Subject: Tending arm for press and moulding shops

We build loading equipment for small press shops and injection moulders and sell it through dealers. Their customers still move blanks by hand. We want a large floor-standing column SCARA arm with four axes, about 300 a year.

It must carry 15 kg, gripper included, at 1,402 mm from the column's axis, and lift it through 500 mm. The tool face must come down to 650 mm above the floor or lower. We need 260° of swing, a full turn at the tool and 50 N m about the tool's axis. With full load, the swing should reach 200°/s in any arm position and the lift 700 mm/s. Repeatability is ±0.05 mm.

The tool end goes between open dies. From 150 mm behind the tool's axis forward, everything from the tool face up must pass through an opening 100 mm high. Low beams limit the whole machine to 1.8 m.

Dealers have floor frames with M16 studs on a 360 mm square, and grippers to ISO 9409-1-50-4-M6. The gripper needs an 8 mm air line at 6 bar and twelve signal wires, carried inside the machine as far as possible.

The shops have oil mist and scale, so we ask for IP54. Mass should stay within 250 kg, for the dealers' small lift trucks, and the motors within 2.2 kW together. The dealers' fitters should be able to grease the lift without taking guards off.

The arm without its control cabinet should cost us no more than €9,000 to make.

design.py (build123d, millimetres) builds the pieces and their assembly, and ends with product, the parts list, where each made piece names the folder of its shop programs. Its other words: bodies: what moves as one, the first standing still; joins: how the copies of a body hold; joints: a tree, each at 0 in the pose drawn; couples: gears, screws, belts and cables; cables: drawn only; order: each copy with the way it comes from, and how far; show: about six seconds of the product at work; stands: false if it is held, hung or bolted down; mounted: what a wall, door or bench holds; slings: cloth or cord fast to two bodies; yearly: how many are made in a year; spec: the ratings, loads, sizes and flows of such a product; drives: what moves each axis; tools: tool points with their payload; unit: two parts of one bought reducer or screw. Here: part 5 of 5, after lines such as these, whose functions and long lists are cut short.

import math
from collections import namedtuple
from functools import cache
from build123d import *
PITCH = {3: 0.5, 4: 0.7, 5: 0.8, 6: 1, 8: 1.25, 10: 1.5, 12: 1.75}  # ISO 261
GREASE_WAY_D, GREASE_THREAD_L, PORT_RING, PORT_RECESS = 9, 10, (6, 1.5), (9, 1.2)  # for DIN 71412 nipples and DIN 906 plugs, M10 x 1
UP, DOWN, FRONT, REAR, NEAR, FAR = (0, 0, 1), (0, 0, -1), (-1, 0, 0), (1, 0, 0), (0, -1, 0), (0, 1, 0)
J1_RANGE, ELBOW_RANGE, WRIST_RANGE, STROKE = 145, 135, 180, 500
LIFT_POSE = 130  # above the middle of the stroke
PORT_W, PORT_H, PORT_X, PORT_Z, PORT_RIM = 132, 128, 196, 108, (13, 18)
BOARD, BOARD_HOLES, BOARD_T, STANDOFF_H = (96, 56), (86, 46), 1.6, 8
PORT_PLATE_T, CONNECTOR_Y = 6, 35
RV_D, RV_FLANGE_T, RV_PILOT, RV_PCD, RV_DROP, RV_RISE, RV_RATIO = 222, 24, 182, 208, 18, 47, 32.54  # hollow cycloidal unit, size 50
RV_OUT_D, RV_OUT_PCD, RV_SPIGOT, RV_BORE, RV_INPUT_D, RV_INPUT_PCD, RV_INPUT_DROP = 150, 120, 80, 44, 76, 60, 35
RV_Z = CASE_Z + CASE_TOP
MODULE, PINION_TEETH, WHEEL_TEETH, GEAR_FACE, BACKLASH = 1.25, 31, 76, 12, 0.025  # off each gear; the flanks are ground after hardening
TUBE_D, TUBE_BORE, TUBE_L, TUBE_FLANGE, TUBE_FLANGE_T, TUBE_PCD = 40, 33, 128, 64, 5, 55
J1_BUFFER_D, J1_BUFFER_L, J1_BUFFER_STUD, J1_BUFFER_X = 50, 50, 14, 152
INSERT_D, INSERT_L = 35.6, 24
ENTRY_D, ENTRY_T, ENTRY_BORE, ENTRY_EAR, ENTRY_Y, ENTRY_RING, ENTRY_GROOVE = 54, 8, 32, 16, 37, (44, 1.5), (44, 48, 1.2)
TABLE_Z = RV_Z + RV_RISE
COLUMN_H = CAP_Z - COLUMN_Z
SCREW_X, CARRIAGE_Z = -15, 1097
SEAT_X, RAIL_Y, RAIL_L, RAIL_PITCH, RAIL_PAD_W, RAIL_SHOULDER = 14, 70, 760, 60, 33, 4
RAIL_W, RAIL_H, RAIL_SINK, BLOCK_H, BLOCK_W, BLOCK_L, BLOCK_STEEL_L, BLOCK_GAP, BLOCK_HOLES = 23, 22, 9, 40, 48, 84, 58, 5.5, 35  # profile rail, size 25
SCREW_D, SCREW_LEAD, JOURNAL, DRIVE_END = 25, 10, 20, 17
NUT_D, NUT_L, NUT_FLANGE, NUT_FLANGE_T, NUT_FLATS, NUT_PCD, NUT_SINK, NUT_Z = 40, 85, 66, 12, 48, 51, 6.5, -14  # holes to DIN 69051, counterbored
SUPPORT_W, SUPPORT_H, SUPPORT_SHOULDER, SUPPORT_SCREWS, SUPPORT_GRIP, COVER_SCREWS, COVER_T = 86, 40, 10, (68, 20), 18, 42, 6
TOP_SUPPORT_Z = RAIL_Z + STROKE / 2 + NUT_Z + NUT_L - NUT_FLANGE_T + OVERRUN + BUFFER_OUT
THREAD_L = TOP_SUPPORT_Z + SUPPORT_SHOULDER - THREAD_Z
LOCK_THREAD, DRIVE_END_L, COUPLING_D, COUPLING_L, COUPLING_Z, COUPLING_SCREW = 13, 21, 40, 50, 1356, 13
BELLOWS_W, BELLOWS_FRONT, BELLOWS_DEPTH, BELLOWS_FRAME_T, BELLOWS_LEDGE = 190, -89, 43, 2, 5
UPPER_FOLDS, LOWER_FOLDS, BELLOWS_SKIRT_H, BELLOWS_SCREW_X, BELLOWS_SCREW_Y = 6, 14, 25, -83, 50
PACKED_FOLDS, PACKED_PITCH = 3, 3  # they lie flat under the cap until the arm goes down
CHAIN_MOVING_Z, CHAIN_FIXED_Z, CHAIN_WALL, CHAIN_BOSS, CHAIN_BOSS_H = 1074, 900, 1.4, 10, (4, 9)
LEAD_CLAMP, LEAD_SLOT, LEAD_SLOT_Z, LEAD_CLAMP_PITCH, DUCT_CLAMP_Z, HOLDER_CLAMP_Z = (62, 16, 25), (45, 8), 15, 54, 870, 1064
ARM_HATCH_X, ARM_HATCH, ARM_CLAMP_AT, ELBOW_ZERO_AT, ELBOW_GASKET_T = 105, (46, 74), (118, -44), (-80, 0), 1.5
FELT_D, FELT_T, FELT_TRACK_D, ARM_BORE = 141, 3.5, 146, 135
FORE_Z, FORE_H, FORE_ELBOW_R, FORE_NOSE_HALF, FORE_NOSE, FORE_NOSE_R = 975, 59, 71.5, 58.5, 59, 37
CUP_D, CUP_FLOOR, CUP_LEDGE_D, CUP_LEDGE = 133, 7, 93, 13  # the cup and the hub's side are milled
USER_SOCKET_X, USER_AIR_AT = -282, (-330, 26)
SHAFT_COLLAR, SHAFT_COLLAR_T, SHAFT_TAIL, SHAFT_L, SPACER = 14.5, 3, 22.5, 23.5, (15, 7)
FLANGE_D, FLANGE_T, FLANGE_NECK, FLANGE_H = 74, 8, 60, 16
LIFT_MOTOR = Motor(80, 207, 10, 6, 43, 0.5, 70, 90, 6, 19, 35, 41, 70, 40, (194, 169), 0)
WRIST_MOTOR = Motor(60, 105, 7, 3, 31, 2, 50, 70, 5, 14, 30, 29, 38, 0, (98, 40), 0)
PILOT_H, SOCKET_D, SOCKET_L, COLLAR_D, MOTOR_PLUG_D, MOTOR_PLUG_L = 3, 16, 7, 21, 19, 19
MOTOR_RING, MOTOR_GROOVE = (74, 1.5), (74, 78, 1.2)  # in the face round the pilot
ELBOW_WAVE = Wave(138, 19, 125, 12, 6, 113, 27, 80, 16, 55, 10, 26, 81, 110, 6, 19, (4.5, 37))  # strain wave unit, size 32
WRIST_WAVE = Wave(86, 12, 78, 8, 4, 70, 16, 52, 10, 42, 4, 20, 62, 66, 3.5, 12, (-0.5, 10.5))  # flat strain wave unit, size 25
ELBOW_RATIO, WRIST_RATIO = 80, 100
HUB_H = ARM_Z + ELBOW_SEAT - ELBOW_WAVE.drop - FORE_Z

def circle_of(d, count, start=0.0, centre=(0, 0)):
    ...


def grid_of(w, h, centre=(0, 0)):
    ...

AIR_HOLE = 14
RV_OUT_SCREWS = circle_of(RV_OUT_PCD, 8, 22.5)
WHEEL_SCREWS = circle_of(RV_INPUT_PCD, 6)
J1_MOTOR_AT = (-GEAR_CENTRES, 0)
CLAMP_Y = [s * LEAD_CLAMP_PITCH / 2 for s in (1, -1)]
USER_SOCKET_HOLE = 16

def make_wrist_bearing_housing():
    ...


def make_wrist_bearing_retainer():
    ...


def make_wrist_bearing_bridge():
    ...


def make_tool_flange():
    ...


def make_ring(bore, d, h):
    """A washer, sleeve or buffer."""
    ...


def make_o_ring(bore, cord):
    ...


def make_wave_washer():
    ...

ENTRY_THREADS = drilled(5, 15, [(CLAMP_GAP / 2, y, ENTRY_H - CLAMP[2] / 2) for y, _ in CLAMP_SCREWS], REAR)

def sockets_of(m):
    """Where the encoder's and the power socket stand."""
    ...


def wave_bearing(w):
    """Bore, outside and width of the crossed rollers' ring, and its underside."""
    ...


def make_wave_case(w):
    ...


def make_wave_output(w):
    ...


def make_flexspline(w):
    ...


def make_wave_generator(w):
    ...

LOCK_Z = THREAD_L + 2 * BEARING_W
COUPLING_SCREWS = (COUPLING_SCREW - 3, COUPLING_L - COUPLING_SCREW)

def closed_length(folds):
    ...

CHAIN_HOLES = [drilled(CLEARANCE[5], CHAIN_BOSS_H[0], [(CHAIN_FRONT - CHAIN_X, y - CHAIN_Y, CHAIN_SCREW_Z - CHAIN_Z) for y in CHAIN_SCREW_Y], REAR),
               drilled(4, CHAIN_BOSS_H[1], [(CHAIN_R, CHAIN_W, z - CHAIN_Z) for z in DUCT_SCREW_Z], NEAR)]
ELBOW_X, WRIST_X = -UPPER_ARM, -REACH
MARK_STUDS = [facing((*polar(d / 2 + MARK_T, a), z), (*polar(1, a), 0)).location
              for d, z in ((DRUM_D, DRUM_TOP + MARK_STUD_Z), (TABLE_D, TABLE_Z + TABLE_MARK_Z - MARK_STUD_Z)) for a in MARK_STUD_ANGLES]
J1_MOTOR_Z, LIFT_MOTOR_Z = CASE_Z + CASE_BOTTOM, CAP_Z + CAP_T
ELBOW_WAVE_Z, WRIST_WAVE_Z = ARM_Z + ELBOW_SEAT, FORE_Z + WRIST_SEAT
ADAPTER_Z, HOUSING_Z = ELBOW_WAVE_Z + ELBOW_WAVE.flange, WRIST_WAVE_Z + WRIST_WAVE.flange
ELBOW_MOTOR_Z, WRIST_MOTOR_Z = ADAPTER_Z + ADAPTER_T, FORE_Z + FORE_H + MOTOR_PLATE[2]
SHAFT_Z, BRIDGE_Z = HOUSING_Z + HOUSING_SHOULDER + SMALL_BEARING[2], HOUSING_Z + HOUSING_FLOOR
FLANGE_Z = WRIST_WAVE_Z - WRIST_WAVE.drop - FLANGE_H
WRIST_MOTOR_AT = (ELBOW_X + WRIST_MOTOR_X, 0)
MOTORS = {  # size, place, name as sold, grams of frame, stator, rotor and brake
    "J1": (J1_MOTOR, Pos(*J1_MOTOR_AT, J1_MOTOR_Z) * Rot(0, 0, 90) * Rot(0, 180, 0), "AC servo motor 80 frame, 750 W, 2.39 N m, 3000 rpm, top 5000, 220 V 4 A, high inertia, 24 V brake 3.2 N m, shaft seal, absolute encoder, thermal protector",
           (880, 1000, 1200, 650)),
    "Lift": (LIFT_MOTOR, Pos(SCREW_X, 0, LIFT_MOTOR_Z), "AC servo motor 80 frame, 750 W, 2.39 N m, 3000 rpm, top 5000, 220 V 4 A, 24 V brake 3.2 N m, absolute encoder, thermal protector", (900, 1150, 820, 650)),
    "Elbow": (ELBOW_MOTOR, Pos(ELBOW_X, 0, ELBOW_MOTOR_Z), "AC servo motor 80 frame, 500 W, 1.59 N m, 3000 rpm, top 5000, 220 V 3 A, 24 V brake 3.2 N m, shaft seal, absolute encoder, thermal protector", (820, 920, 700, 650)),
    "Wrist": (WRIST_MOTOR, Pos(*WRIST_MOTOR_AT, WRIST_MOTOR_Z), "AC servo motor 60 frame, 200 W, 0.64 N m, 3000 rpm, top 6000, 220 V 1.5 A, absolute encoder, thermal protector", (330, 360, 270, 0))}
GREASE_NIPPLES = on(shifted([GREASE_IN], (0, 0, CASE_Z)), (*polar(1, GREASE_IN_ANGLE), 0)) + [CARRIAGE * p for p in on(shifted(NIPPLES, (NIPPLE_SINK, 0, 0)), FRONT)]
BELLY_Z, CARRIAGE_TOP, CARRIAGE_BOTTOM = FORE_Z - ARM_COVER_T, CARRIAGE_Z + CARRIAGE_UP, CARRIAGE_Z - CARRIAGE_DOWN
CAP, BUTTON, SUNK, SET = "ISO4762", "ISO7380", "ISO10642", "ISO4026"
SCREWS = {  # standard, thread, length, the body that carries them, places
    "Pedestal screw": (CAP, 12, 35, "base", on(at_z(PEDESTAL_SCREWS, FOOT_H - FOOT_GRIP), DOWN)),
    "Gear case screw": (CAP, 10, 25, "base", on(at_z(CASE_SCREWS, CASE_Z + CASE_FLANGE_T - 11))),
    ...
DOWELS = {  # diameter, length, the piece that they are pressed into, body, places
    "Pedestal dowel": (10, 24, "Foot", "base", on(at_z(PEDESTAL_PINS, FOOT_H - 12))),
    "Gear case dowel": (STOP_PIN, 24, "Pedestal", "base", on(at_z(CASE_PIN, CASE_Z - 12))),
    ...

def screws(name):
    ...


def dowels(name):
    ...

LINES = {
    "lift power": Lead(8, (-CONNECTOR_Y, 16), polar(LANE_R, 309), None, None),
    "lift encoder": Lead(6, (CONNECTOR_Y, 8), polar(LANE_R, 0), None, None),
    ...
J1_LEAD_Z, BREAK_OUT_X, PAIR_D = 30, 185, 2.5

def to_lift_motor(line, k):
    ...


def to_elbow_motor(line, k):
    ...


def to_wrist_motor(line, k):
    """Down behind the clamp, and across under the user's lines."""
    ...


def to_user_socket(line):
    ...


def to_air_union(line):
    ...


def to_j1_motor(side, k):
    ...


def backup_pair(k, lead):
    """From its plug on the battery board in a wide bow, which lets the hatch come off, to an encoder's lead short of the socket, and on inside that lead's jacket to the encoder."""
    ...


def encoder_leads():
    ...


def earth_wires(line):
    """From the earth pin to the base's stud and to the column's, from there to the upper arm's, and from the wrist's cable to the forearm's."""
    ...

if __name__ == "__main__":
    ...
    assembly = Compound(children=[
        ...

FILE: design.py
        Pos(WRIST_X, 0, SHAFT_Z + SHAFT_L) * make_wave_washer(),  # Wave washer-1
        Pos(WRIST_X, 0, BRIDGE_Z) * make_wrist_bearing_bridge(),  # Wrist bearing bridge-1
        Pos(WRIST_X, 0, HOUSING_Z) * make_wrist_bearing_housing(),  # Wrist bearing housing-1
        Pos(WRIST_X, 0, SHAFT_Z) * make_wrist_bearing_retainer(),  # Wrist bearing retainer-1
        Pos(WRIST_X, 0, HOUSING_Z + 0.4) * make_o_ring(WRIST_WAVE.spigot, 1),  # Wrist O-ring-1
        Pos(WRIST_X, 0, WRIST_WAVE_Z) * make_wave_case(WRIST_WAVE),  # Wrist circular spline-1
        Pos(WRIST_X, 0, WRIST_WAVE_Z + wave_bearing(WRIST_WAVE)[3]) * make_ring(*wave_bearing(WRIST_WAVE)[:3]),  # Wrist crossed roller bearing-1
        Pos(WRIST_X, 0, WRIST_WAVE_Z) * make_wave_output(WRIST_WAVE),  # Wrist output ring-1
        Pos(WRIST_X, 0, WRIST_WAVE_Z) * make_flexspline(WRIST_WAVE),  # Wrist flexspline-1
        Pos(WRIST_X, 0, WRIST_WAVE_Z) * make_wave_generator(WRIST_WAVE),  # Wrist wave generator-1
        Pos(WRIST_X, 0, FLANGE_Z) * make_tool_flange(),  # Tool flange-1
        *dowels("Pedestal dowel"),  # Pedestal dowel
        *dowels("Gear case dowel"),  # Gear case dowel
        *dowels("Stop post dowel"),  # Stop post dowel
        *dowels("Dog dowel"),  # Dog dowel
        *dowels("Table dowel"),  # Table dowel
        *dowels("Plate dowel"),  # Plate dowel
        *dowels("Column dowel"),  # Column dowel
        *dowels("Root dowel"),  # Root dowel
        *dowels("Hub dowel"),  # Hub dowel
        *dowels("Flange dowel"),  # Flange dowel
        *screws("Pedestal screw"),  # Pedestal screw
        *screws("Gear case screw"),  # Gear case screw
        *screws("J1 motor screw"),  # J1 motor screw
        *screws("J1 reducer screw"),  # J1 reducer screw
        *screws("Stop post screw"),  # Stop post screw
        *screws("Hatch screw"),  # Hatch screw
        *screws("Drum ring screw"),  # Drum ring screw
        *screws("Drum cover screw"),  # Drum cover screw
        *screws("Connector plate screw"),  # Connector plate screw
        *screws("Socket screw"),  # Socket screw
        *screws("Base earth screw"),  # Base earth screw
        *screws("Column earth screw"),  # Column earth screw
        *screws("Upper arm earth screw"),  # Upper arm earth screw
        *screws("Forearm earth screw"),  # Forearm earth screw
        *screws("Stay screw"),  # Stay screw
        *screws("Lower clamp screw"),  # Lower clamp screw
        *screws("Upper clamp screw"),  # Upper clamp screw
        *screws("Cable entry screw"),  # Cable entry screw
        *screws("Board screw"),  # Board screw
        *screws("Pinion screw"),  # Pinion screw
        *screws("Centre gear screw"),  # Centre gear screw
        *screws("Table screw"),  # Table screw
        *screws("Tube screw"),  # Tube screw
        *screws("Dog screw"),  # Dog screw
        *screws("Column plate screw"),  # Column plate screw
        *screws("Column screw"),  # Column screw
        *screws("Cap screw"),  # Cap screw
        *screws("Rail screw"),  # Rail screw
        *screws("Support screw"),  # Support screw
        *screws("Bearing cover screw"),  # Bearing cover screw
        *screws("Lift motor screw"),  # Lift motor screw
        *screws("Lid screw"),  # Lid screw
        *screws("Hood screw"),  # Hood screw
        *screws("Bellows end screw"),  # Bellows end screw
        *screws("Duct screw"),  # Duct screw
        *screws("Duct clamp screw"),  # Duct clamp screw
        *screws("Coupling screw"),  # Coupling screw
        *screws("Block screw"),  # Block screw
        *screws("Nut bracket screw"),  # Nut bracket screw
        *screws("Ball nut screw"),  # Ball nut screw
        *screws("Upper bellows screw"),  # Upper bellows screw
        *screws("Lower bellows screw"),  # Lower bellows screw
        *screws("Root screw"),  # Root screw
        *screws("Holder screw"),  # Holder screw
        *screws("Chain screw"),  # Chain screw
        *screws("Chain guide screw"),  # Chain guide screw
        *screws("Holder clamp screw"),  # Holder clamp screw
        *screws("Arm clamp screw"),  # Arm clamp screw
        *screws("Loop lid screw"),  # Loop lid screw
        *screws("Elbow reducer screw"),  # Elbow reducer screw
        *screws("Elbow motor screw"),  # Elbow motor screw
        *screws("Elbow cover screw"),  # Elbow cover screw
        *screws("Elbow stop screw"),  # Elbow stop screw
        *screws("Wave generator screw"),  # Wave generator screw
        *screws("Hub screw"),  # Hub screw
        *screws("Forearm clamp screw"),  # Forearm clamp screw
        *screws("Wrist reducer screw"),  # Wrist reducer screw
        *screws("Retainer screw"),  # Retainer screw
        *screws("Bridge screw"),  # Bridge screw
        *screws("Wrist motor screw"),  # Wrist motor screw
        *screws("Motor plate screw"),  # Motor plate screw
        *screws("Nose cover screw"),  # Nose cover screw
        *screws("Belly cover screw"),  # Belly cover screw
        *screws("Motor pulley screw"),  # Motor pulley screw
        *screws("Wrist shaft screw"),  # Wrist shaft screw
        *screws("Flange screw"),  # Flange screw
    ])


# ================================================================ product
BLUE, BLACK = "#1f5fc0 paint", "#1b1b1b paint"
IRON, MILD, DC01, ALLOY, SHEET_ALLOY = "cast iron", "mild steel S235", "steel DC01", "aluminium 6061-T6", "aluminium 5052-H32"
MADE = {  # the foundry relieves the iron castings of stress and hardens the aluminium ones to T6 before they are machined
    "Foot": (IRON, BLUE), "Pedestal": (IRON, BLUE), "Gear case": (IRON, "cast iron"), "Column": (IRON, BLACK), "Carriage": (IRON, "dark grey paint"),
    "Upper arm": ("aluminium A356", BLUE), "Forearm": ("aluminium A356", BLUE),
    "Front drum cover": (SHEET_ALLOY, BLUE), "Rear drum cover": (SHEET_ALLOY, BLUE), "Drum ring": (SHEET_ALLOY, BLUE), "Drum strap": (SHEET_ALLOY, BLUE),
    "Near hood half": (SHEET_ALLOY, BLUE), "Far hood half": (SHEET_ALLOY, BLUE), "Near hood lid": (SHEET_ALLOY, BLUE), "Far hood lid": (SHEET_ALLOY, BLUE), "Hood strap": (SHEET_ALLOY, BLUE),
    "Chain duct": (SHEET_ALLOY, BLUE), "Chain holder": (DC01, BLACK), "Harness stay": (MILD, "zinc steel"),
    "Elbow cover": (SHEET_ALLOY, BLUE), "Nose cover": (SHEET_ALLOY, BLUE), "Belly cover": (SHEET_ALLOY, BLUE), "Zero plate": ("stainless steel 304", "stainless steel"),
    "Connector plate": (MILD, BLUE), "Turntable": (MILD, BLACK), "Column plate": (MILD, BLUE), "Column cap": (MILD, BLUE),
    "Centre gear": ("alloy steel 42CrMo4", "steel"), "Pinion": ("alloy steel 42CrMo4", "steel"),
    "Cable tube": ("steel C45", "steel"), "Stop post": ("cast steel", "blackened steel"), "Stop dog": ("steel C45", "blackened steel"), "Elbow stop": ("structural steel S355", "blackened steel"),
    "Screw support": ("steel C45", "blackened steel"), "Bearing cover": ("steel C45", "blackened steel"), "Nut bracket": ("steel C45", "blackened steel"),
    "Wrist motor plate": ("steel C45", "blackened steel"), "Wrist shaft": ("steel C45", "steel"), "Tool flange": ("steel C45", "blackened steel"),
    "Elbow adapter": (ALLOY, "aluminium"), "Wrist bearing housing": (ALLOY, "aluminium"), "Chain guide": ("acetal (POM)", "black plastic"), "Battery board": ("FR4", "green plastic"),
    "Hatch cover": (DC01, BLUE), "Chain guard": (DC01, BLACK), "Wrist bearing bridge": (ALLOY, "aluminium"), "Loop trough": ("PA6", "white plastic"), "Loop lid": ("PA12", "white plastic"),
    "Hatch gasket": ("rubber NBR", "black rubber"), "Elbow gasket": ("foam", "black rubber"), "Elbow buffer": ("rubber", "black rubber"),
    "Harness insert": ("rubber NBR", "black rubber"), "Wrist bearing retainer": (MILD, "blackened steel")}
J1_UNIT = "hollow cycloidal reducer size 50, 32.54 to 1, 490 N m, main bearings 1764 N m"
ELBOW_UNIT = "strain wave reducer unit size 32, 80 to 1, 118 N m, peak 304, crossed roller bearing 580 N m, input hub 19 with its end relieved to 23"
WRIST_UNIT = "flat strain wave reducer unit size 25, 100 to 1, at least 60 N m mean, peak 96, crossed roller bearing 156 N m"
SCREW_UNIT = f"ball screw and nut 25 x 10, counterbored flange, ground, thread {THREAD_L:g} long, 29 kN"
RAIL_UNIT = "profile rail 25, 760 long, with two standard carriages, 26.5 kN"
HAN_UNIT = "heavy-duty connector size 16B, 32 poles and earth, coded, 500 V 16 A, IP65"


def bought(name, material, finish, grams, *threads, **more):
    return {"bought": name, "material": material, "finish": finish, "grams": grams, **({"threads": list(threads)} if threads else {}), **more}


def thread(d, start, end, male=False, pitch=None):
    return {"male": male, "d": d, "pitch": pitch or PITCH[d], "from": list(start), "to": list(end)}


def threads_at(d, points, z0, z1):
    return [thread(d, (*p, z0), (*p, z1)) for p in points]


def bellows_name(folds, longest):
    return f"flat bellows {BELLOWS_W} wide, {folds} folds, {closed_length(folds):g} to {longest} long, with end frames"


def motor_pieces(name):
    m, _, unit_name, (frame, stator, rotor, brake) = MOTORS[name]
    sockets = [thread(SOCKET_D, (x, 0, z), (x + SOCKET_L, 0, z), True, 1) for x, _, z in sockets_of(m) if m is not WRIST_MOTOR]
    parts = {"frame": bought(unit_name, "aluminium", "#3a3a3a paint", frame, *sockets), "stator": bought(unit_name, "copper", "copper", stator),
             "rotor": bought(unit_name, "steel", "steel", rotor, *threads_at(6 if m.shaft > 14 else 5, [(0, 0)], -m.shaft_l, 14 - m.shaft_l)),
             "encoder": bought(unit_name, "plastic", "green plastic", 70 if m.frame > 60 else 50), "bearing": bought(unit_name, "bearing steel", "steel", 50 if m.frame > 60 else 30)}
    if m.brake:
        parts["brake"] = bought(unit_name, "steel", "blackened steel", brake)
    return {f"{name} motor {part}": entry for part, entry in parts.items()}


def wave_pieces(name, w, unit_name, grams):
    return {f"{name} circular spline": bought(unit_name, "steel", "blackened steel", grams[0]), f"{name} crossed roller bearing": bought(unit_name, "bearing steel", "steel", grams[1]),
            f"{name} output ring": bought(unit_name, "bearing steel", "blackened steel", grams[2], *threads_at(w.out_screw, circle_of(w.out_pcd, 8, 22.5), -w.drop, w.out_t - w.drop - 1)),
            f"{name} flexspline": bought(unit_name, "alloy steel", "steel", grams[3]), f"{name} wave generator": bought(unit_name, "bearing steel", "steel", grams[4])}


BOUGHT = {
    **motor_pieces("J1"), **motor_pieces("Lift"), **motor_pieces("Elbow"), **motor_pieces("Wrist"),
    **wave_pieces("Elbow", ELBOW_WAVE, ELBOW_UNIT, (2100, 130, 470, 100, 420)), **wave_pieces("Wrist", WRIST_WAVE, WRIST_UNIT, (380, 25, 140, 50, 150)),
    "Motor plug": bought("angled servo plug M16, keyed, 7 poles, 250 V 13 A", "zinc", "#3a3a3a paint", 25, thread(SOCKET_D, (0, 0, 0), (0, 0, SOCKET_L), pitch=1)),
    "J1 reducer case": bought(J1_UNIT, "steel", "blackened steel", 5200), "J1 main bearing": bought(J1_UNIT, "bearing steel", "steel", 600),
    "J1 reducer output": bought(J1_UNIT, "steel", "steel", 7200, *threads_at(10, RV_OUT_SCREWS, RV_RISE, RV_RISE - 18)),
    "J1 reducer input": bought(J1_UNIT, "steel", "steel", 1000, *threads_at(5, WHEEL_SCREWS, -RV_INPUT_DROP, 11 - RV_INPUT_DROP)),
    "Rail": bought(RAIL_UNIT, "bearing steel", "ground steel", 2440),
    "Rail block": bought(RAIL_UNIT, "bearing steel", "ground steel", 510, *threads_at(6, grid_of(BLOCK_HOLES, BLOCK_HOLES), BLOCK_H, BLOCK_H - 8)),
    "Ball screw": bought(SCREW_UNIT, "bearing steel", "bright steel", 2600, thread(SCREW_D, (0, 0, 0), (0, 0, THREAD_L), True, SCREW_LEAD),
                         thread(JOURNAL, (0, 0, LOCK_Z), (0, 0, LOCK_Z + LOCK_THREAD), True, 1)),
    "Ball nut": bought(SCREW_UNIT, "bearing steel", "grey steel", 572, thread(SCREW_D, (0, 0, -NUT_FLANGE_T), (0, 0, NUT_L - NUT_FLANGE_T), pitch=SCREW_LEAD)),
    "Thrust bearing outer ring": bought("angular contact ball bearing 7204, 20 x 47 x 14, sealed, paired", "bearing steel", "steel", 80),
    "Thrust bearing inner ring": bought("angular contact ball bearing 7204, 20 x 47 x 14, sealed, paired", "bearing steel", "steel", 30),
    **{f"Floating bearing {side} ring": bought("deep groove ball bearing 6204-2RS, 20 x 47 x 14, sealed", "bearing steel", "steel", grams) for side, grams in (("outer", 78), ("inner", 28))},
    "Wrist bearing outer ring": {"bought": "BEARING 6801"}, "Wrist bearing inner ring": {"bought": "BEARING 6801"},  # with rubber seals, which keep the reducer's grease in
    "Circlip": bought("shaft circlip DIN 471 20 x 1.2, groove 19 x 1.3", "spring steel", "blackened spring steel", 1.3),
    "Wave washer": bought("wave spring washer for bearing 6801, 20.6 x 17.3 x 0.25, 1.8 high when free, 25 N", "spring steel", "bright steel", 0.2, flexible=True),
    "Lock nut": bought("precision shaft lock nut M20 x 1 with locking screws", "steel", "black steel", 35, thread(JOURNAL, (0, 0, 0), (0, 0, 10), pitch=1)),
    "Coupling": bought("disc coupling 40 x 50, keyed bores 17 and 19, 10 N m", "aluminium", "aluminium", 140,
                       *(thread(6, (-COUPLING_D / 2, 0, z), (-shaft / 2, 0, z)) for shaft, z in zip((DRIVE_END, LIFT_MOTOR.shaft), COUPLING_SCREWS))),
    "Lift buffer": bought("polyurethane ring buffer 40.6 x 27 x 30, 95 Shore A", "rubber", "#d8a020 plastic", 25),
    "J1 buffer": bought("polyurethane stop buffer 50 x 50, 95 Shore A, with stud M10 x 14", "rubber", "#d8a020 plastic", 150, thread(10, (0, 0, -J1_BUFFER_STUD), (0, 0, 0), True)),
    "Upper bellows": bought(bellows_name(UPPER_FOLDS + PACKED_FOLDS, 600), "fabric", "black fabric", 300),
    "Lower bellows": bought(bellows_name(LOWER_FOLDS, 900), "fabric", "black fabric", 470),
    "Cable chain": bought("closed energy chain 58 x 30, bend radius 93, with end links", "nylon", "black plastic", 180,
                          *(thread(4, (x, y, z), (x, y - CHAIN_BOSS_H[1], z)) for x, y, z in CHAIN_HOLES[1].at), flexible=True),
    "Motor pulley": bought("timing pulley HTD 5M, 24 teeth, 9 mm belt, bore 14, keyway, hub end relieved to 18", "aluminium 6061", "aluminium", 45),
    "Wrist pulley": bought("timing pulley HTD 5M, 30 teeth, 9 mm belt, bore 12, keyway", "aluminium 6061", "aluminium", 60),
    "Wrist belt": bought("timing belt round-tooth 5 mm, 9 wide, endless, 640 long, 128 teeth", "rubber", "black rubber", 20, flexible=True),
    "Wrist key": bought("parallel key DIN6885 A 4 x 4 x 8", "steel C45", "steel", 1), "Coupling key": bought("parallel key DIN6885 A 5 x 5 x 16", "steel C45", "steel", 3),
    "End washer": bought("shaft end washer 6.4 x 25 x 2", "steel", "black steel", 7), "Wrist shaft washer": bought("shaft end washer 4.3 x 15 x 1", "steel", "black steel", 1.3),
    "J1 lip seal": bought("rotary shaft seal 40 x 52 x 7, type A, NBR", "rubber NBR", "black rubber", 9),
    "J1 O-ring": {"bought": f"ORING {RV_PILOT}x2", "material": "rubber NBR"}, "Elbow O-ring": {"bought": f"ORING {ELBOW_WAVE.spigot}x2", "material": "rubber NBR"},
    "Wrist O-ring": {"bought": f"ORING {WRIST_WAVE.spigot}x1", "material": "rubber NBR"}, "Tube O-ring": {"bought": f"ORING {TUBE_D}x2", "material": "rubber NBR"},
    "Motor O-ring": {"bought": "ORING {}x{}".format(*MOTOR_RING), "material": "rubber NBR"}, "Port O-ring": {"bought": "ORING {}x{}".format(*PORT_RING), "material": "rubber NBR"},

    "Felt ring": bought(f"self-adhesive felt ring {CUP_D} x {FELT_D} x {FELT_T}", "felt", "black fabric", 3), "Arm plug": bought("push-in plug for a hole of 6.6", "rubber", "black rubber", 0.3),
    "Wrist spacer": bought("spacer sleeve 12 x 15 x 7, ground", "steel", "steel", 3.5),
    "Drive stud": bought("grooved pin 2 x 4, round head, steel, ISO 8746", "mild steel", "zinc steel", 0.15),
    "Grease nipple": bought("cone-headed grease nipple DIN 71412, M10 x 1", "steel", "zinc steel", 6, thread(10, (0, 0, -5.5), (0, 0, 0), True, 1)),
    "Grease plug": bought("taper screw plug DIN906 M10 x 1", "steel", "zinc steel", 4, thread(10, (0, 0, 0), (0, 0, -8), True, 1)),  # its taper is drawn straight
    "Eye bolt": bought("eye bolt GB825 M12, 400 kg, forged, zinc-plated", "forged steel", "zinc steel", 150, thread(12, (0, 0, -20.5), (0, 0, 0), True)),
    "Drum plug": bought("oval blind grommet 48 x 20", "rubber", "black rubber", 5), "Grease cap": bought("oval blanking plug 48 x 20", "rubber", "black rubber", 8),
    "Slot grommet": bought("slit grommet 72 x 24", "rubber", "black rubber", 7), "Arm grommet": bought("slit cable entry insert 60 x 26, for six leads", "rubber", "black rubber", 10),
    "Lid grommet": bought("grommet for a hole of 20, wall 2", "rubber", "black rubber", 1.5),
    "Elbow grommet": bought("grommet for a hole of 18, wall 1.5", "rubber", "black rubber", 1), "Wrist grommet": bought("grommet for a hole of 18, wall 8", "rubber", "black rubber", 2.5),
    "Spare gland": bought("brass cable gland M25 x 1.5 with blanking insert, IP68", "brass", "chrome", 75, thread(25, (0, 0, -8), (0, 0, 0), True, 1.5)),
    "Connector socket": bought(HAN_UNIT, "aluminium", "#9a9a9a paint", 240), "Connector hood": bought(HAN_UNIT, "aluminium", "#9a9a9a paint", 330),
    "Air union": bought("push-in bulkhead union for tube 8, M14 x 1", "brass", "chrome", 18, thread(AIR_HOLE, (0, 0, -11), (0, 0, 0), True, 1)),
    "Air union nut": bought("lock nut M14 x 1", "brass", "chrome", 3, thread(AIR_HOLE, (0, 0, 0), (0, 0, 3), pitch=1)),
    "User socket": bought("circular socket M16, keyed, 12 poles, 30 V 1.5 A, with cap", "plastic", "black plastic", 14, thread(USER_SOCKET_HOLE, (0, 0, -8), (0, 0, 0), True, 1.5)),
    "User socket nut": bought("lock nut M16 x 1.5", "brass", "chrome", 3, thread(USER_SOCKET_HOLE, (0, 0, 0), (0, 0, 3), pitch=1.5)),
    "Earth lug": bought("crimped ring lug M5, 2.5 mm2", "copper", "tin", 2), "Earth lock washer": bought("serrated lock washer DIN6798 A 5.3", "spring steel", "zinc steel", 0.5),
    "Harness clamp": bought("half shell of a cable clamp 35", "PP", "#2a6b3a plastic", 15),
    "Cable entry": bought("flanged cable entry for a split insert 35, two threads M5, IP65", "PA6", "black plastic", 35,
                          *(thread(5, (x, y, z), (x + ENTRY_THREADS.depth, y, z)) for x, y, z in ENTRY_THREADS.at)),
    "Entry O-ring": {"bought": "ORING {}x{}".format(*ENTRY_RING), "material": "rubber NBR"},
    "Drain plug": bought("sintered drain and breather plug M10 x 1, IP54", "bronze", "bronze", 4, thread(10, (0, 0, 0), (0, 0, -8), True, 1)),
    "Chain nut": {"bought": "ISO4032 M5"},
    "Lead clamp": bought("cable bar clamp 45 x 8, rubber-lined, two threads M4", "PA6", "black plastic", 25, *threads_at(4, [(x, 0) for x in CLAMP_Y], LEAD_SLOT_Z, LEAD_CLAMP[2])),
    "Standoff": bought("hexagon standoff M3 x 8, male 6", "brass", "brass", 1.5, thread(3, (0, 0, -6), (0, 0, 0), True), thread(3, (0, 0, STANDOFF_H), (0, 0, 2))),
    **{name: {"bought": f"{s[0]} M{s[1]}x{s[2]}", "finish": "stainless steel" if s[0] == BUTTON else "black steel"} for name, s in SCREWS.items()},
    **{name: {"bought": f"ISO2338 {d[0]}x{d[1]}"} for name, d in DOWELS.items()}}
BOUGHT["Root screw"]["finish"], BOUGHT["Hood screw"]["finish"] = BLUE, "black steel"


def each(name, *numbers):
    """Copies by number; of a screw or dowel without numbers, all."""
    count = len({**SCREWS, **DOWELS}[name][-1]) if not numbers and name in {**SCREWS, **DOWELS} else 1
    return [f"{name}-{k}" for k in numbers or range(1, count + 1)]


def ones(*names):
    return [f"{name}-1" for name in names]


def motor_case(name):
    return ones(*(f"{name} motor {part}" for part in ("frame", "stator", "encoder", *["brake"] * bool(MOTORS[name][0].brake)))) + each(f"{name} motor bearing", 1, 2)


def motor(name):
    return motor_case(name) + ones(f"{name} motor rotor")


def bearing(name, k):
    return [f"{name} bearing {side} ring-{k}" for side in ("outer", "inner")]


def wave_unit(name):
    return ones(*(f"{name} {part}" for part in ("circular spline", "crossed roller bearing", "output ring", "flexspline")))


def body(name, *copies):
    fasteners = [copy for table in (SCREWS, DOWELS) for fastener, entry in table.items() if entry[-2] == name for copy in each(fastener)]
    return [copy for some in copies for copy in some] + fasteners


def put(copies, way=UP, travel=120):
    return {"put": copies, "from": [round(v, 4) + 0.0 for v in way], "travel": travel}


def drive_in(name, *numbers):
    """A step for each way from which the screws or dowels of that name come."""
    entry, ways = {**SCREWS, **DOWELS}[name], {}
    for k, place in enumerate(entry[-1], 1):
        if k in numbers or not numbers:
            ways.setdefault(tuple(round(v, 4) + 0.0 for v in Plane(place).z_dir), []).append(f"{name}-{k}")
    return [put(copies, way, entry[2 if name in SCREWS else 1] + 20) for way, copies in ways.items()]


def earth(k, link, way):
    return [put(each("Earth lock washer", k), way, 20), put(each("Earth lug", k), way, 20), *drive_in(f"{link} earth screw")]


def stud(k):
    return each("Earth lock washer", k) + each("Earth lug", k)


def aside(name, *steps):
    return {"group": name, "steps": [step for some in steps for step in (some if isinstance(some, list) else [some])]}


def first(copies):
    return {"put": copies}


def hinge(name, on_body, moves, at, limit=None):
    return {"name": name, "type": "hinge", "on": on_body, "moves": moves, "at": list(at), "axis": list(UP), **({"range": [-limit, limit]} if limit else {})}


# Each lead comes ready-made, with its motor's plug on one end and crimped contacts on the other. It is threaded contacts first, from the motor to the base,
# before the covers go on; its clamps are closed, and its contacts click into the base's sockets, from which they can be drawn again
# J1's two clamps are closed when all nine leads lie in them: the upper one through the column's window, before the lower bellows and the near hood go on.
# The nut bracket's screws are tightened last, with the nut run up to the upper support, so that it takes the screw's line.
ORDER = aside(
    "robot",
    aside("pedestal", first(ones("Foot")), put(ones("Drain plug")), drive_in("Pedestal dowel"), put(ones("Harness stay")), drive_in("Stay screw"), put(ones("Pedestal")), drive_in("Pedestal screw")),
    first(["@pedestal"]), drive_in("Gear case dowel"),
    aside("J1 motor", first(motor("J1")), put(ones("Pinion")), put(ones("End washer")), drive_in("Pinion screw"), put(each("Motor plug", 1, 2), NEAR, 30)),
    aside("J1 reducer", first(ones("J1 reducer case", "J1 reducer output", "J1 reducer input") + each("J1 main bearing", 1, 2)), put(ones("Centre gear"), DOWN), drive_in("Centre gear screw")),
    aside("J1 drive", first(ones("Gear case")), drive_in("Stop post dowel"), put(ones("J1 lip seal")), put(each("Grease plug", 1, 2), DOWN), put(ones("Grease nipple"), Plane(GREASE_NIPPLES[0]).z_dir, 20),
          put(ones("Motor O-ring"), DOWN), put(["@J1 motor"], DOWN), drive_in("J1 motor screw"), put(ones("J1 O-ring")), put(["@J1 reducer"]), drive_in("J1 reducer screw")),
    put(["@J1 drive"], UP, 260), drive_in("Gear case screw"), put(ones("Stop post")), drive_in("Stop post screw"), put(ones("J1 buffer"), FAR, 30), put(each("J1 buffer", 2), NEAR, 30), drive_in("Table dowel"),
    aside("turntable", first(ones("Turntable")), drive_in("Plate dowel"), drive_in("Dog dowel"), put(ones("Stop dog"), DOWN), drive_in("Dog screw"),
          put(ones("Port O-ring"), DOWN), put(each("Grease plug", 3), REAR, 60)),
    aside("cable tube", first(ones("Cable tube")), put(ones("Tube O-ring"), DOWN)),
    put(["@turntable"]), drive_in("Table screw"), put(["@cable tube"], UP, 160), drive_in("Tube screw"),
    aside("column plate", first(ones("Column plate")), put(ones("Entry O-ring")), put(ones("Cable entry")), drive_in("Cable entry screw")),
    aside("column", first(ones("Column")), earth(2, "Column", REAR), drive_in("Column dowel", 3, 4), [put(each("Column dowel", 1, 2), DOWN, 40)], put(["@column plate"], DOWN), drive_in("Column screw"),
          put(each("Rail", 1, 2), FRONT), drive_in("Rail screw")),
    put(["@column"]), put(each("Column plate screw"), UP, COLUMN_H + 50), put(each("Rail block", 3, 4), UP, 480), put(each("Rail block", 1, 2), UP, 380),
    aside("lower support", first(each("Screw support", 2)), put(each("Lift buffer", 2))),
    aside("upper support", first(ones("Screw support")), put(ones("Lift buffer"), DOWN)),
    aside("ball screw", first(ones("Ball screw", "Ball nut")), put(ones("Nut bracket"), UP, 330), drive_in("Ball nut screw"), put(["@upper support"]), put(bearing("Thrust", 1)), put(bearing("Thrust", 2)),
          put(ones("Lock nut")), put(ones("Bearing cover")), drive_in("Bearing cover screw"), put(["@lower support"], DOWN), put(bearing("Floating", 1), DOWN), put(ones("Circlip"), DOWN),
          put(ones("Coupling key"), REAR, 20), put(ones("Coupling")), drive_in("Coupling screw", 1)),
    put(["@ball screw"], FRONT, 160), drive_in("Support screw"),
    aside("carriage", first(ones("Carriage")), put(each("Grease nipple", 2, 3, 4), NEAR, 30), put(each("Grease plug", 4, 5), FAR, 30), put(each("Port O-ring", 2, 3, 4, 5, 6), REAR, 40),
          put(each("Arm plug", 5, 6, 7, 8), REAR, 40)),
    put(["@carriage"], FRONT), drive_in("Block screw"), put(ones("Column cap")), drive_in("Cap screw"), put(motor("Lift")), drive_in("Lift motor screw"), drive_in("Coupling screw", 2),
    drive_in("Nut bracket screw"), put(each("Motor plug", 3, 4), REAR, 30),
    put(ones("Upper bellows"), FRONT), drive_in("Bellows end screw", 3, 4), drive_in("Upper bellows screw"),
    aside("far weldment", first(ones("Far hood half")), put(ones("Far hood lid")), put(ones("Hood strap"), NEAR), put(ones("Chain duct"), FAR)),
    aside("far hood", first(["@far weldment"]), put(ones("Slot grommet"), NEAR, 30), put(ones("Lead clamp")), drive_in("Duct clamp screw")),
    put(["@far hood"], FAR, 200), drive_in("Lid screw", 1, 3), drive_in("Hood screw", 3, 4), put(ones("Eye bolt")), put(ones("Lid grommet")),
    aside("elbow motor", first(ones("Elbow adapter")), put(each("Motor O-ring", 2)), put(motor("Elbow")), drive_in("Elbow motor screw"), put(ones("Elbow wave generator"), DOWN), put(each("End washer", 2), DOWN),
          drive_in("Wave generator screw")),
    aside("upper arm", first(ones("Upper arm")), drive_in("Root dowel"), put(wave_unit("Elbow")), put(ones("Elbow O-ring")), put(["@elbow motor"]), drive_in("Elbow reducer screw"),
          [{"put": each("Elbow gasket", k), "path": [[0, 0, 3], [side * 100, 0, 0]]} for k, side in ((1, 1), (2, -1))], put(ones("Loop lid"), DOWN), drive_in("Loop lid screw"),
          put(ones("Elbow stop"), DOWN), put(each("Elbow stop screw"), DOWN), put(ones("Elbow buffer"), DOWN), put(ones("Spare gland"), DOWN), put(ones("Arm grommet"), FAR, 20),
          put(each("Arm plug", 1, 2), DOWN, 20), earth(3, "Upper arm", FAR)),
    aside("holder", first(ones("Chain holder")), put(ones("Chain guard"), REAR)),
    put(["@upper arm"], FRONT), drive_in("Root screw"), put(["@holder"], FAR), drive_in("Holder screw"), put(ones("Cable chain"), UP, 320), put(ones("Chain guide"), FAR),
    drive_in("Chain guide screw"), drive_in("Chain screw"), {"put": each("Chain nut", 1, 2), "path": [[8, 0, 0], [0, 0, -20], [40, 0, 0]]}, drive_in("Duct screw"),
    put(each("Lead clamp", 2), REAR, 40), drive_in("Holder clamp screw"),
    aside("wrist input", first(ones("Wrist bearing housing")), put(bearing("Wrist", 1)), put(ones("Wrist bearing retainer")), drive_in("Retainer screw"), put(ones("Wrist shaft")),
          put(ones("Wrist spacer"), DOWN), put(each("Wrist key", 1, 2), REAR, 8), put(ones("Wrist wave generator"), DOWN), put(ones("Wrist shaft washer"), DOWN), drive_in("Wrist shaft screw"),
          put(ones("Wrist pulley")), put(bearing("Wrist", 2))),
    aside("wrist motor", first(ones("Wrist motor plate")), put(motor("Wrist")), drive_in("Wrist motor screw"), put(ones("Motor pulley"), DOWN), put(each("End washer", 3), DOWN),
          drive_in("Motor pulley screw")),
    aside("flange", first(ones("Tool flange")), drive_in("Flange dowel")),
    aside("forearm", first(ones("Forearm")), drive_in("Hub dowel"), earth(4, "Forearm", DOWN), put(each("Arm plug", 3, 4), DOWN, 20), put(wave_unit("Wrist")), put(ones("Wrist O-ring")), put(["@wrist input"]),
          drive_in("Wrist reducer screw"), put(["@wrist motor"]), {"put": ones("Wrist belt"), "in_place": "threaded"}, put(ones("Wave washer")), put(ones("Wrist bearing bridge")), drive_in("Bridge screw"),
          drive_in("Motor plate screw"), put(ones("Wrist grommet")), put(ones("Nose cover")), drive_in("Nose cover screw"), put(["@flange"], DOWN), drive_in("Flange screw"),
          put(ones("Loop trough")), put(ones("Felt ring")), {"put": each("Lead clamp", 4), "path": [[0, 0, 2], [-70, 0, 0], [0, 0, -80]]}, drive_in("Forearm clamp screw")),
    # The loop is laid in the open trough; as the forearm is lifted to its reducer, the leads are drawn up through the hatch under the elbow's cover and clamped at their marks.
    put(["@forearm"], DOWN), drive_in("Hub screw"), {"put": each("Lead clamp", 3), "path": [[0, 0, 2], [0, -ARM_CLAMP_AT[1], 0], [0, 0, 120]]}, drive_in("Arm clamp screw"),
    aside("elbow cover", first(ones("Elbow cover")), put(ones("Elbow grommet"))),
    put(["@elbow cover"], UP, 220), drive_in("Elbow cover screw"), put(each("Motor plug", 5, 6), REAR, 30),
    aside("belly cover", first(ones("Belly cover")), put(ones("User socket") + each("Air union", 2), DOWN), put(ones("User socket nut") + each("Air union nut", 2))),
    put(["@belly cover"], DOWN), drive_in("Belly cover screw"),
    {"put": each("Harness insert", 2), "path": [[0, 0, INSERT_L + 2], [-150, 0, 0]]}, put(each("Harness clamp", 3), FRONT), drive_in("Upper clamp screw"),
    *(put(copy, REAR, 260) for copy in (ones("Harness clamp"), ones("Harness insert"), each("Harness clamp", 2))), drive_in("Lower clamp screw"),
    {"put": ones("Lower bellows"), "path": [[0, -2.5, 0], [-120, 0, 0]]}, drive_in("Bellows end screw", 1, 2), drive_in("Lower bellows screw"),
    aside("near hood", first(ones("Near hood half")), put(ones("Near hood lid"))),
    put(["@near hood"], NEAR, 200), drive_in("Lid screw", 2, 4), drive_in("Hood screw", 1, 2), put(each("Eye bolt", 2)), put(ones("Grease cap"), NEAR, 30),
    aside("hatch", first(ones("Hatch cover")), put(ones("Hatch gasket"), REAR), put(each("Standoff", 1, 2, 3, 4), REAR, 30), put(ones("Battery board"), REAR, 60), drive_in("Board screw")),
    put(["@hatch"], FRONT), drive_in("Hatch screw"),
    aside("front cover", first(ones("Front drum cover")), put(ones("Drum ring"), DOWN), put(ones("Drum strap"), NEAR, 60), put(each("Drum strap", 2), FAR, 60)),
    aside("rear cover", first(ones("Rear drum cover")), put(each("Drum ring", 2), DOWN)),
    put(["@front cover"], FRONT, 260), put(["@rear cover"], REAR, 260), drive_in("Drum ring screw", 1, 2, 3), drive_in("Drum ring screw", 4, 5, 6), drive_in("Drum cover screw"),
    put(ones("Drum plug"), FRONT, 30), put(each("Zero plate", 1, 2), FRONT, 30), [put(each("Drive stud", k), Plane(place).z_dir, 10) for k, place in enumerate(MARK_STUDS, 1)],
    aside("connectors", first(ones("Connector plate")), put(ones("Air union"), REAR, 40), put(ones("Air union nut"), FRONT, 40), earth(1, "Base", FRONT),
          put(each("Connector socket", 1, 2), REAR), drive_in("Socket screw")),
    put(["@connectors"], REAR), drive_in("Connector plate screw"), put(each("Connector hood", 1, 2), REAR))["steps"]

product = {
    "name": "Column SCARA robot, 15 kg, reach 1402",
    "yearly": 300,
    "pieces": {**{name: {"folder": name.lower().replace(" ", "_"), "material": material, "finish": finish} for name, (material, finish) in MADE.items()}, **BOUGHT},
    "bodies": {
        "base": ones("Foot"),
        "J1 rotor": body("J1 rotor", ones("J1 motor rotor", "Pinion", "End washer")),
        "J1 centre gear": body("J1 centre gear", ones("J1 reducer input", "Centre gear")),
        "column": body("column", ones("J1 reducer output", "Turntable", "Stop dog", "Cable tube", "Tube O-ring", "Column plate", "Column", "Column cap", "Near hood half", "Far hood half",
                                      "Near hood lid", "Far hood lid", "Hood strap", "Chain duct", "Grease cap", "Slot grommet", "Lid grommet", "Upper bellows", "Lower bellows", "Cable chain",
                                      "Port O-ring", "Lead clamp", "Bearing cover", "Floating bearing outer ring", "Cable entry", "Entry O-ring"),
                       stud(2), each("Zero plate", 2), each("Drive stud", 3, 4), each("Grease plug", 3), each("Harness clamp", 3), each("Harness insert", 2), each("Motor plug", 3, 4), motor_case("Lift"),
                       *(each(name, 1, 2) for name in ("Thrust bearing outer ring", "Eye bolt", "Rail", "Screw support", "Lift buffer"))),
        "lift screw": body("lift screw", ones("Ball screw", "Coupling key", "Coupling", "Lift motor rotor", "Lock nut", "Floating bearing inner ring", "Circlip"), each("Thrust bearing inner ring", 1, 2)),
        "upper arm": body("upper arm", ones("Upper arm", "Carriage", "Nut bracket", "Ball nut", "Chain holder", "Chain guard", "Chain guide", "Elbow cover", "Elbow grommet", "Arm grommet", "Elbow stop",
                                            "Elbow buffer", "Spare gland", "Loop lid", "Elbow circular spline", "Elbow crossed roller bearing", "Elbow O-ring", "Elbow adapter"),
                          stud(3), each("Rail block", 1, 2, 3, 4), each("Grease nipple", 2, 3, 4), each("Grease plug", 4, 5), each("Port O-ring", 2, 3, 4, 5, 6), each("Lead clamp", 2, 3),
                          each("Elbow gasket", 1, 2), each("Chain nut", 1, 2), each("Arm plug", 1, 2, 5, 6, 7, 8), each("Motor O-ring", 2), each("Motor plug", 5, 6), motor_case("Elbow")),
        "elbow rotor": body("elbow rotor", ones("Elbow motor rotor", "Elbow wave generator"), each("End washer", 2)),
        "forearm": body("forearm", ones("Forearm", "Elbow output ring", "Elbow flexspline", "Nose cover", "Belly cover", "Wrist grommet", "User socket", "User socket nut", "Wrist motor plate",
                                        "Felt ring", "Loop trough", "Wrist belt", "Wrist bearing housing", "Wrist bearing bridge", "Wave washer", "Wrist O-ring", "Wrist circular spline",
                                        "Wrist crossed roller bearing", "Wrist bearing retainer"),
                        stud(4), each("Lead clamp", 4), each("Arm plug", 3, 4), each("Air union", 2), each("Air union nut", 2), each("Wrist bearing outer ring", 1, 2), motor_case("Wrist")),
        "wrist rotor": body("wrist rotor", ones("Wrist motor rotor", "Motor pulley"), each("End washer", 3)),
        "wrist input": body("wrist input", ones("Wrist shaft", "Wrist spacer", "Wrist shaft washer", "Wrist pulley", "Wrist wave generator"), *(each(name, 1, 2) for name in ("Wrist key", "Wrist bearing inner ring"))),
        "flange": body("flange", ones("Tool flange", "Wrist output ring", "Wrist flexspline"))},
    "joins": [
        # TIG seams, dressed before the powder coat; the straps have stitch welds along their hidden edge
        *([a, b, "weld"] for a, b in (("Front drum cover-1", "Drum ring-1"), ("Rear drum cover-1", "Drum ring-2"), ("Front drum cover-1", "Drum strap-1"), ("Front drum cover-1", "Drum strap-2"),
                                      ("Near hood half-1", "Near hood lid-1"), ("Far hood half-1", "Far hood lid-1"), ("Far hood half-1", "Hood strap-1"), ("Far hood half-1", "Chain duct-1"),
                                      ("Chain holder-1", "Chain guard-1"))),
        ["Zero plate-1", "Front drum cover-1", "glue"], ["Zero plate-2", "Turntable-1", "glue"], ["Felt ring-1", "Forearm-1", "glue"], ["J1 lip seal-1", "Gear case-1", "press"],
        ["Hatch gasket-1", "Hatch cover-1", "glue"], ["Elbow buffer-1", "Elbow stop-1", "glue"], ["Loop trough-1", "Forearm-1", "glue"], *([copy, "Elbow adapter-1", "glue"] for copy in each("Elbow gasket", 1, 2)),
        *([f"Drive stud-{k}", "Front drum cover-1" if k < 3 else "Turntable-1", "press"] for k in (1, 2, 3, 4)), ["Circlip-1", "Ball screw-1", "snap"],
        ["Drum plug-1", "Front drum cover-1", "snap"], ["Grease cap-1", "Near hood half-1", "snap"], ["Slot grommet-1", "Far hood half-1", "snap"], ["Lid grommet-1", "Far hood lid-1", "snap"],
        ["Elbow grommet-1", "Elbow cover-1", "snap"], ["Wrist grommet-1", "Forearm-1", "snap"], *([copy, "Upper arm-1", "press"] for copy in ones("Arm grommet") + each("Arm plug", 1, 2)),
        *([copy, f"{entry[2]}-1", "press"] for name, entry in DOWELS.items() for copy in each(name)),
        *([copy, "Forearm-1", "press"] for copy in each("Arm plug", 3, 4)), ["Wrist bearing outer ring-1", "Wrist bearing housing-1", "press"],
        *([copy, "Carriage-1", "press"] for copy in each("Arm plug", 5, 6, 7, 8)), *([f"Lift buffer-{k}", f"Screw support-{k}", "press"] for k in (1, 2)),
        ["Harness insert-1", "Harness clamp-2", "clamp"], ["Harness insert-2", "Harness clamp-3", "clamp"]],
    # The ranges are the controller's. Beyond them the dog, the ball nut and the forearm each meet a polyurethane buffer; the flange has no stop.
    # Each axis finds its zero again after a flat cell or a repair: J1 by its two plates, the others by a pin.
    "joints": [
        hinge("J1", "base", "column", (0, 0, TABLE_Z), J1_RANGE),
        {"name": "lift", "type": "slide", "on": "column", "moves": "upper arm", "at": [SEAT_X, 0, CARRIAGE_Z], "axis": list(UP), "range": [-STROKE / 2 - LIFT_POSE, STROKE / 2 - LIFT_POSE]},
        hinge("elbow", "upper arm", "forearm", (ELBOW_X, 0, FORE_Z + HUB_H), ELBOW_RANGE),
        hinge("wrist", "forearm", "flange", (WRIST_X, 0, FLANGE_Z + FLANGE_H), WRIST_RANGE),
        hinge("J1 centre gear", "base", "J1 centre gear", (0, 0, RV_Z)), hinge("J1 rotor", "base", "J1 rotor", (*J1_MOTOR_AT, J1_MOTOR_Z)),
        hinge("lift screw", "column", "lift screw", (SCREW_X, 0, TOP_SUPPORT_Z + SUPPORT_H / 2)), hinge("elbow rotor", "upper arm", "elbow rotor", (ELBOW_X, 0, ELBOW_MOTOR_Z)),
        hinge("wrist input", "forearm", "wrist input", (WRIST_X, 0, SHAFT_Z)), hinge("wrist rotor", "forearm", "wrist rotor", (*WRIST_MOTOR_AT, WRIST_MOTOR_Z))],
    "couples": [
        {"follows": "J1 centre gear", "drive": "J1", "ratio": -RV_RATIO, "between": ones("J1 reducer input", "J1 reducer output"), "unit": True},
        {"follows": "J1 rotor", "drive": "J1 centre gear", "ratio": -WHEEL_TEETH / PINION_TEETH, "between": ones("Pinion", "Centre gear")},
        {"follows": "lift screw", "drive": "lift", "ratio": -360 / SCREW_LEAD, "between": ones("Ball screw", "Ball nut"), "unit": True},
        {"follows": "elbow rotor", "drive": "elbow", "ratio": -ELBOW_RATIO, "between": ones("Elbow wave generator", "Elbow flexspline"), "unit": True},
        {"follows": "wrist input", "drive": "wrist", "ratio": -WRIST_RATIO, "between": ones("Wrist wave generator", "Wrist flexspline"), "unit": True},
        {"follows": "wrist rotor", "drive": "wrist input", "between": ones("Motor pulley", "Wrist pulley"), "belt": "Wrist belt-1"}],
    # The motor's torque times the ratio, less the gearing's loss; the wrist's peak is its reducer's limit.
    # The speeds are each axis's own top speed. The controller slows a path to keep every torque under its peak: with 15 kg and the elbow square, J1 runs at 225 at most.
    "drives": [
        {"joint": "J1", "by": ones("J1 motor stator", "J1 motor rotor"), "rated": 160, "peak": 480, "speed": 300, "brake": True},
        {"joint": "lift", "by": ones("Lift motor stator", "Lift motor rotor"), "rated": 1350, "peak": 4000, "speed": 830, "brake": True},
        {"joint": "elbow", "by": ones("Elbow motor stator", "Elbow motor rotor"), "rated": 95, "peak": 285, "speed": 375, "brake": True},
        {"joint": "wrist", "by": ones("Wrist motor stator", "Wrist motor rotor"), "rated": 56, "peak": 96, "speed": 288, "brake": False}],
    "tools": [{"on": "Tool flange-1", "at": [WRIST_X, 0, FLANGE_Z], "payload_kg": 15}],
    "slings": [[name, "column", "upper arm"] for name in ones("Upper bellows", "Lower bellows", "Cable chain")],  # the bellows fold and the chain rolls, and none of them ends the stroke
    # The cabinet (3 x 380 V, 4 A) holds the breaker, the drives, the fused 24 V supply and the two-channel stop circuit; it is left out.
    # The stop button makes the drives brake at peak torque (category 1: J1 stands in 0.55 s from its top speed); then it removes the torque and drops the three brakes.
    #   On a power cut the brakes drop at once (255 N m at J1), and each drive shorts its motor through a resistor.
    # Near connector, power: four drive outputs of 3 x 220 V (J1 and lift 4 A, peak 12; elbow 3 A, peak 9; wrist 1.5 A, held to 2.5 for its reducer), each on a screened cable with its earth core
    #   (J1 and lift 4 x 0.75 mm2, elbow and wrist 4 x 0.5), with 2 x 0.25 more from the drives' brake outputs (24 V, 0.5 A) to the brakes of J1, lift and elbow.
    #   Wires of 2.5 mm2 go from its earth pin to a stud on the base, and from stud to stud on column and upper arm; a second earth core of the wrist's cable ends on the forearm's stud.
    # Far connector, signals: 5 V, 0.2 A and a serial pair from each drive to its encoder; 12 user cores (24 V, 1 A) to the socket under the forearm: 28 of its 32 poles.
    # Battery board: 3.6 V, 60 uA to each encoder, by a third pair in its lead that is plugged straight into the board. It passes neither connector, so the turn counts are kept with both hoods off.
    # Air: one tube of 8 x 5, 6 bar, from the union between the connectors to the union under the forearm; it is listed with the cables
    # All leads are robot cable, good for a full turn of twist a metre: J1 twists them 145 degrees over the 415 between the two inserts, where each is laid with 3 to spare.
    # Those of the elbow's loop are rated to roll at 5 diameters: with the half turn and its wrap round the hub taken together, the power lead has 5.2, the user's 5.1 and the encoder's 5.5.
    # The polyurethane tube is rated for a radius of 20
    "cables": [{"d": d, "finish": finish, "through": way} for d, finish, way in (
        (8, "black rubber", to_j1_motor(-1, 1)), (6, "black rubber", to_j1_motor(1, 0)),
        *((LINES[name].d, "black rubber", route(LINES[name], k)) for axis, route in (("lift", to_lift_motor), ("elbow", to_elbow_motor), ("wrist", to_wrist_motor))
          for k, name in enumerate((f"{axis} encoder", f"{axis} power"))),
        (6, "grey rubber", to_user_socket(LINES["user signals"])), (8, "blue plastic", to_air_union(LINES["user air"])), *((PAIR_D, "grey rubber", backup_pair(k, lead)) for k, lead in enumerate(encoder_leads())),
        *((LINES["earth"].d, "green plastic", way) for way in earth_wires(LINES["earth"])))],
    "order": ORDER,
    "show": [
        {"move": {"J1": -55, "elbow": 35, "wrist": 20, "lift": -120}, "seconds": 1.0}, {"move": {"lift": -300}, "seconds": 0.7}, {"move": {"lift": -100}, "seconds": 0.6},
        {"move": {"J1": 10, "elbow": -110, "wrist": 100, "lift": 40}, "seconds": 1.1}, {"move": {"J1": 100, "elbow": -35, "wrist": -65, "lift": -100}, "seconds": 1.1},
        {"move": {"lift": -260}, "seconds": 0.6}, {"move": {"J1": 0, "elbow": 0, "wrist": 0, "lift": 0}, "seconds": 1.1}],
    "stands": False,
    "mounted": ones("Foot"),
    # The pedestal has a gasketed hatch, a sealed cable entry over J1's tube and a drain; the upper arm's root is shut by the carriage, whose holes are plugged.
    # The arms' covers and root, the connector plate and the column plate are bedded in liquid gasket; the drum is an open guard, and hood and bellows only lap
    "spec": {"grams": 250000, "volts": 220, "watts": 2200, "ip": 54, "loads": [{"on": "Tool flange-1", "newtons": 150, "way": list(DOWN), "at": [WRIST_X, 0, FLANGE_Z]}, {"joint": "wrist", "newton_metres": 50}],
             "mates": [["Tool flange-1", "PCD 50"], ["Foot-1", "holes 360"]],
             "flows": [{"of": "air", "bar": 6, "in": [PORT_X + PORT_PLATE_T + 10, 0, PORT_Z], "out": [ELBOW_X + USER_AIR_AT[0], USER_AIR_AT[1], BELLY_Z - 10], "bore": 5}]}}
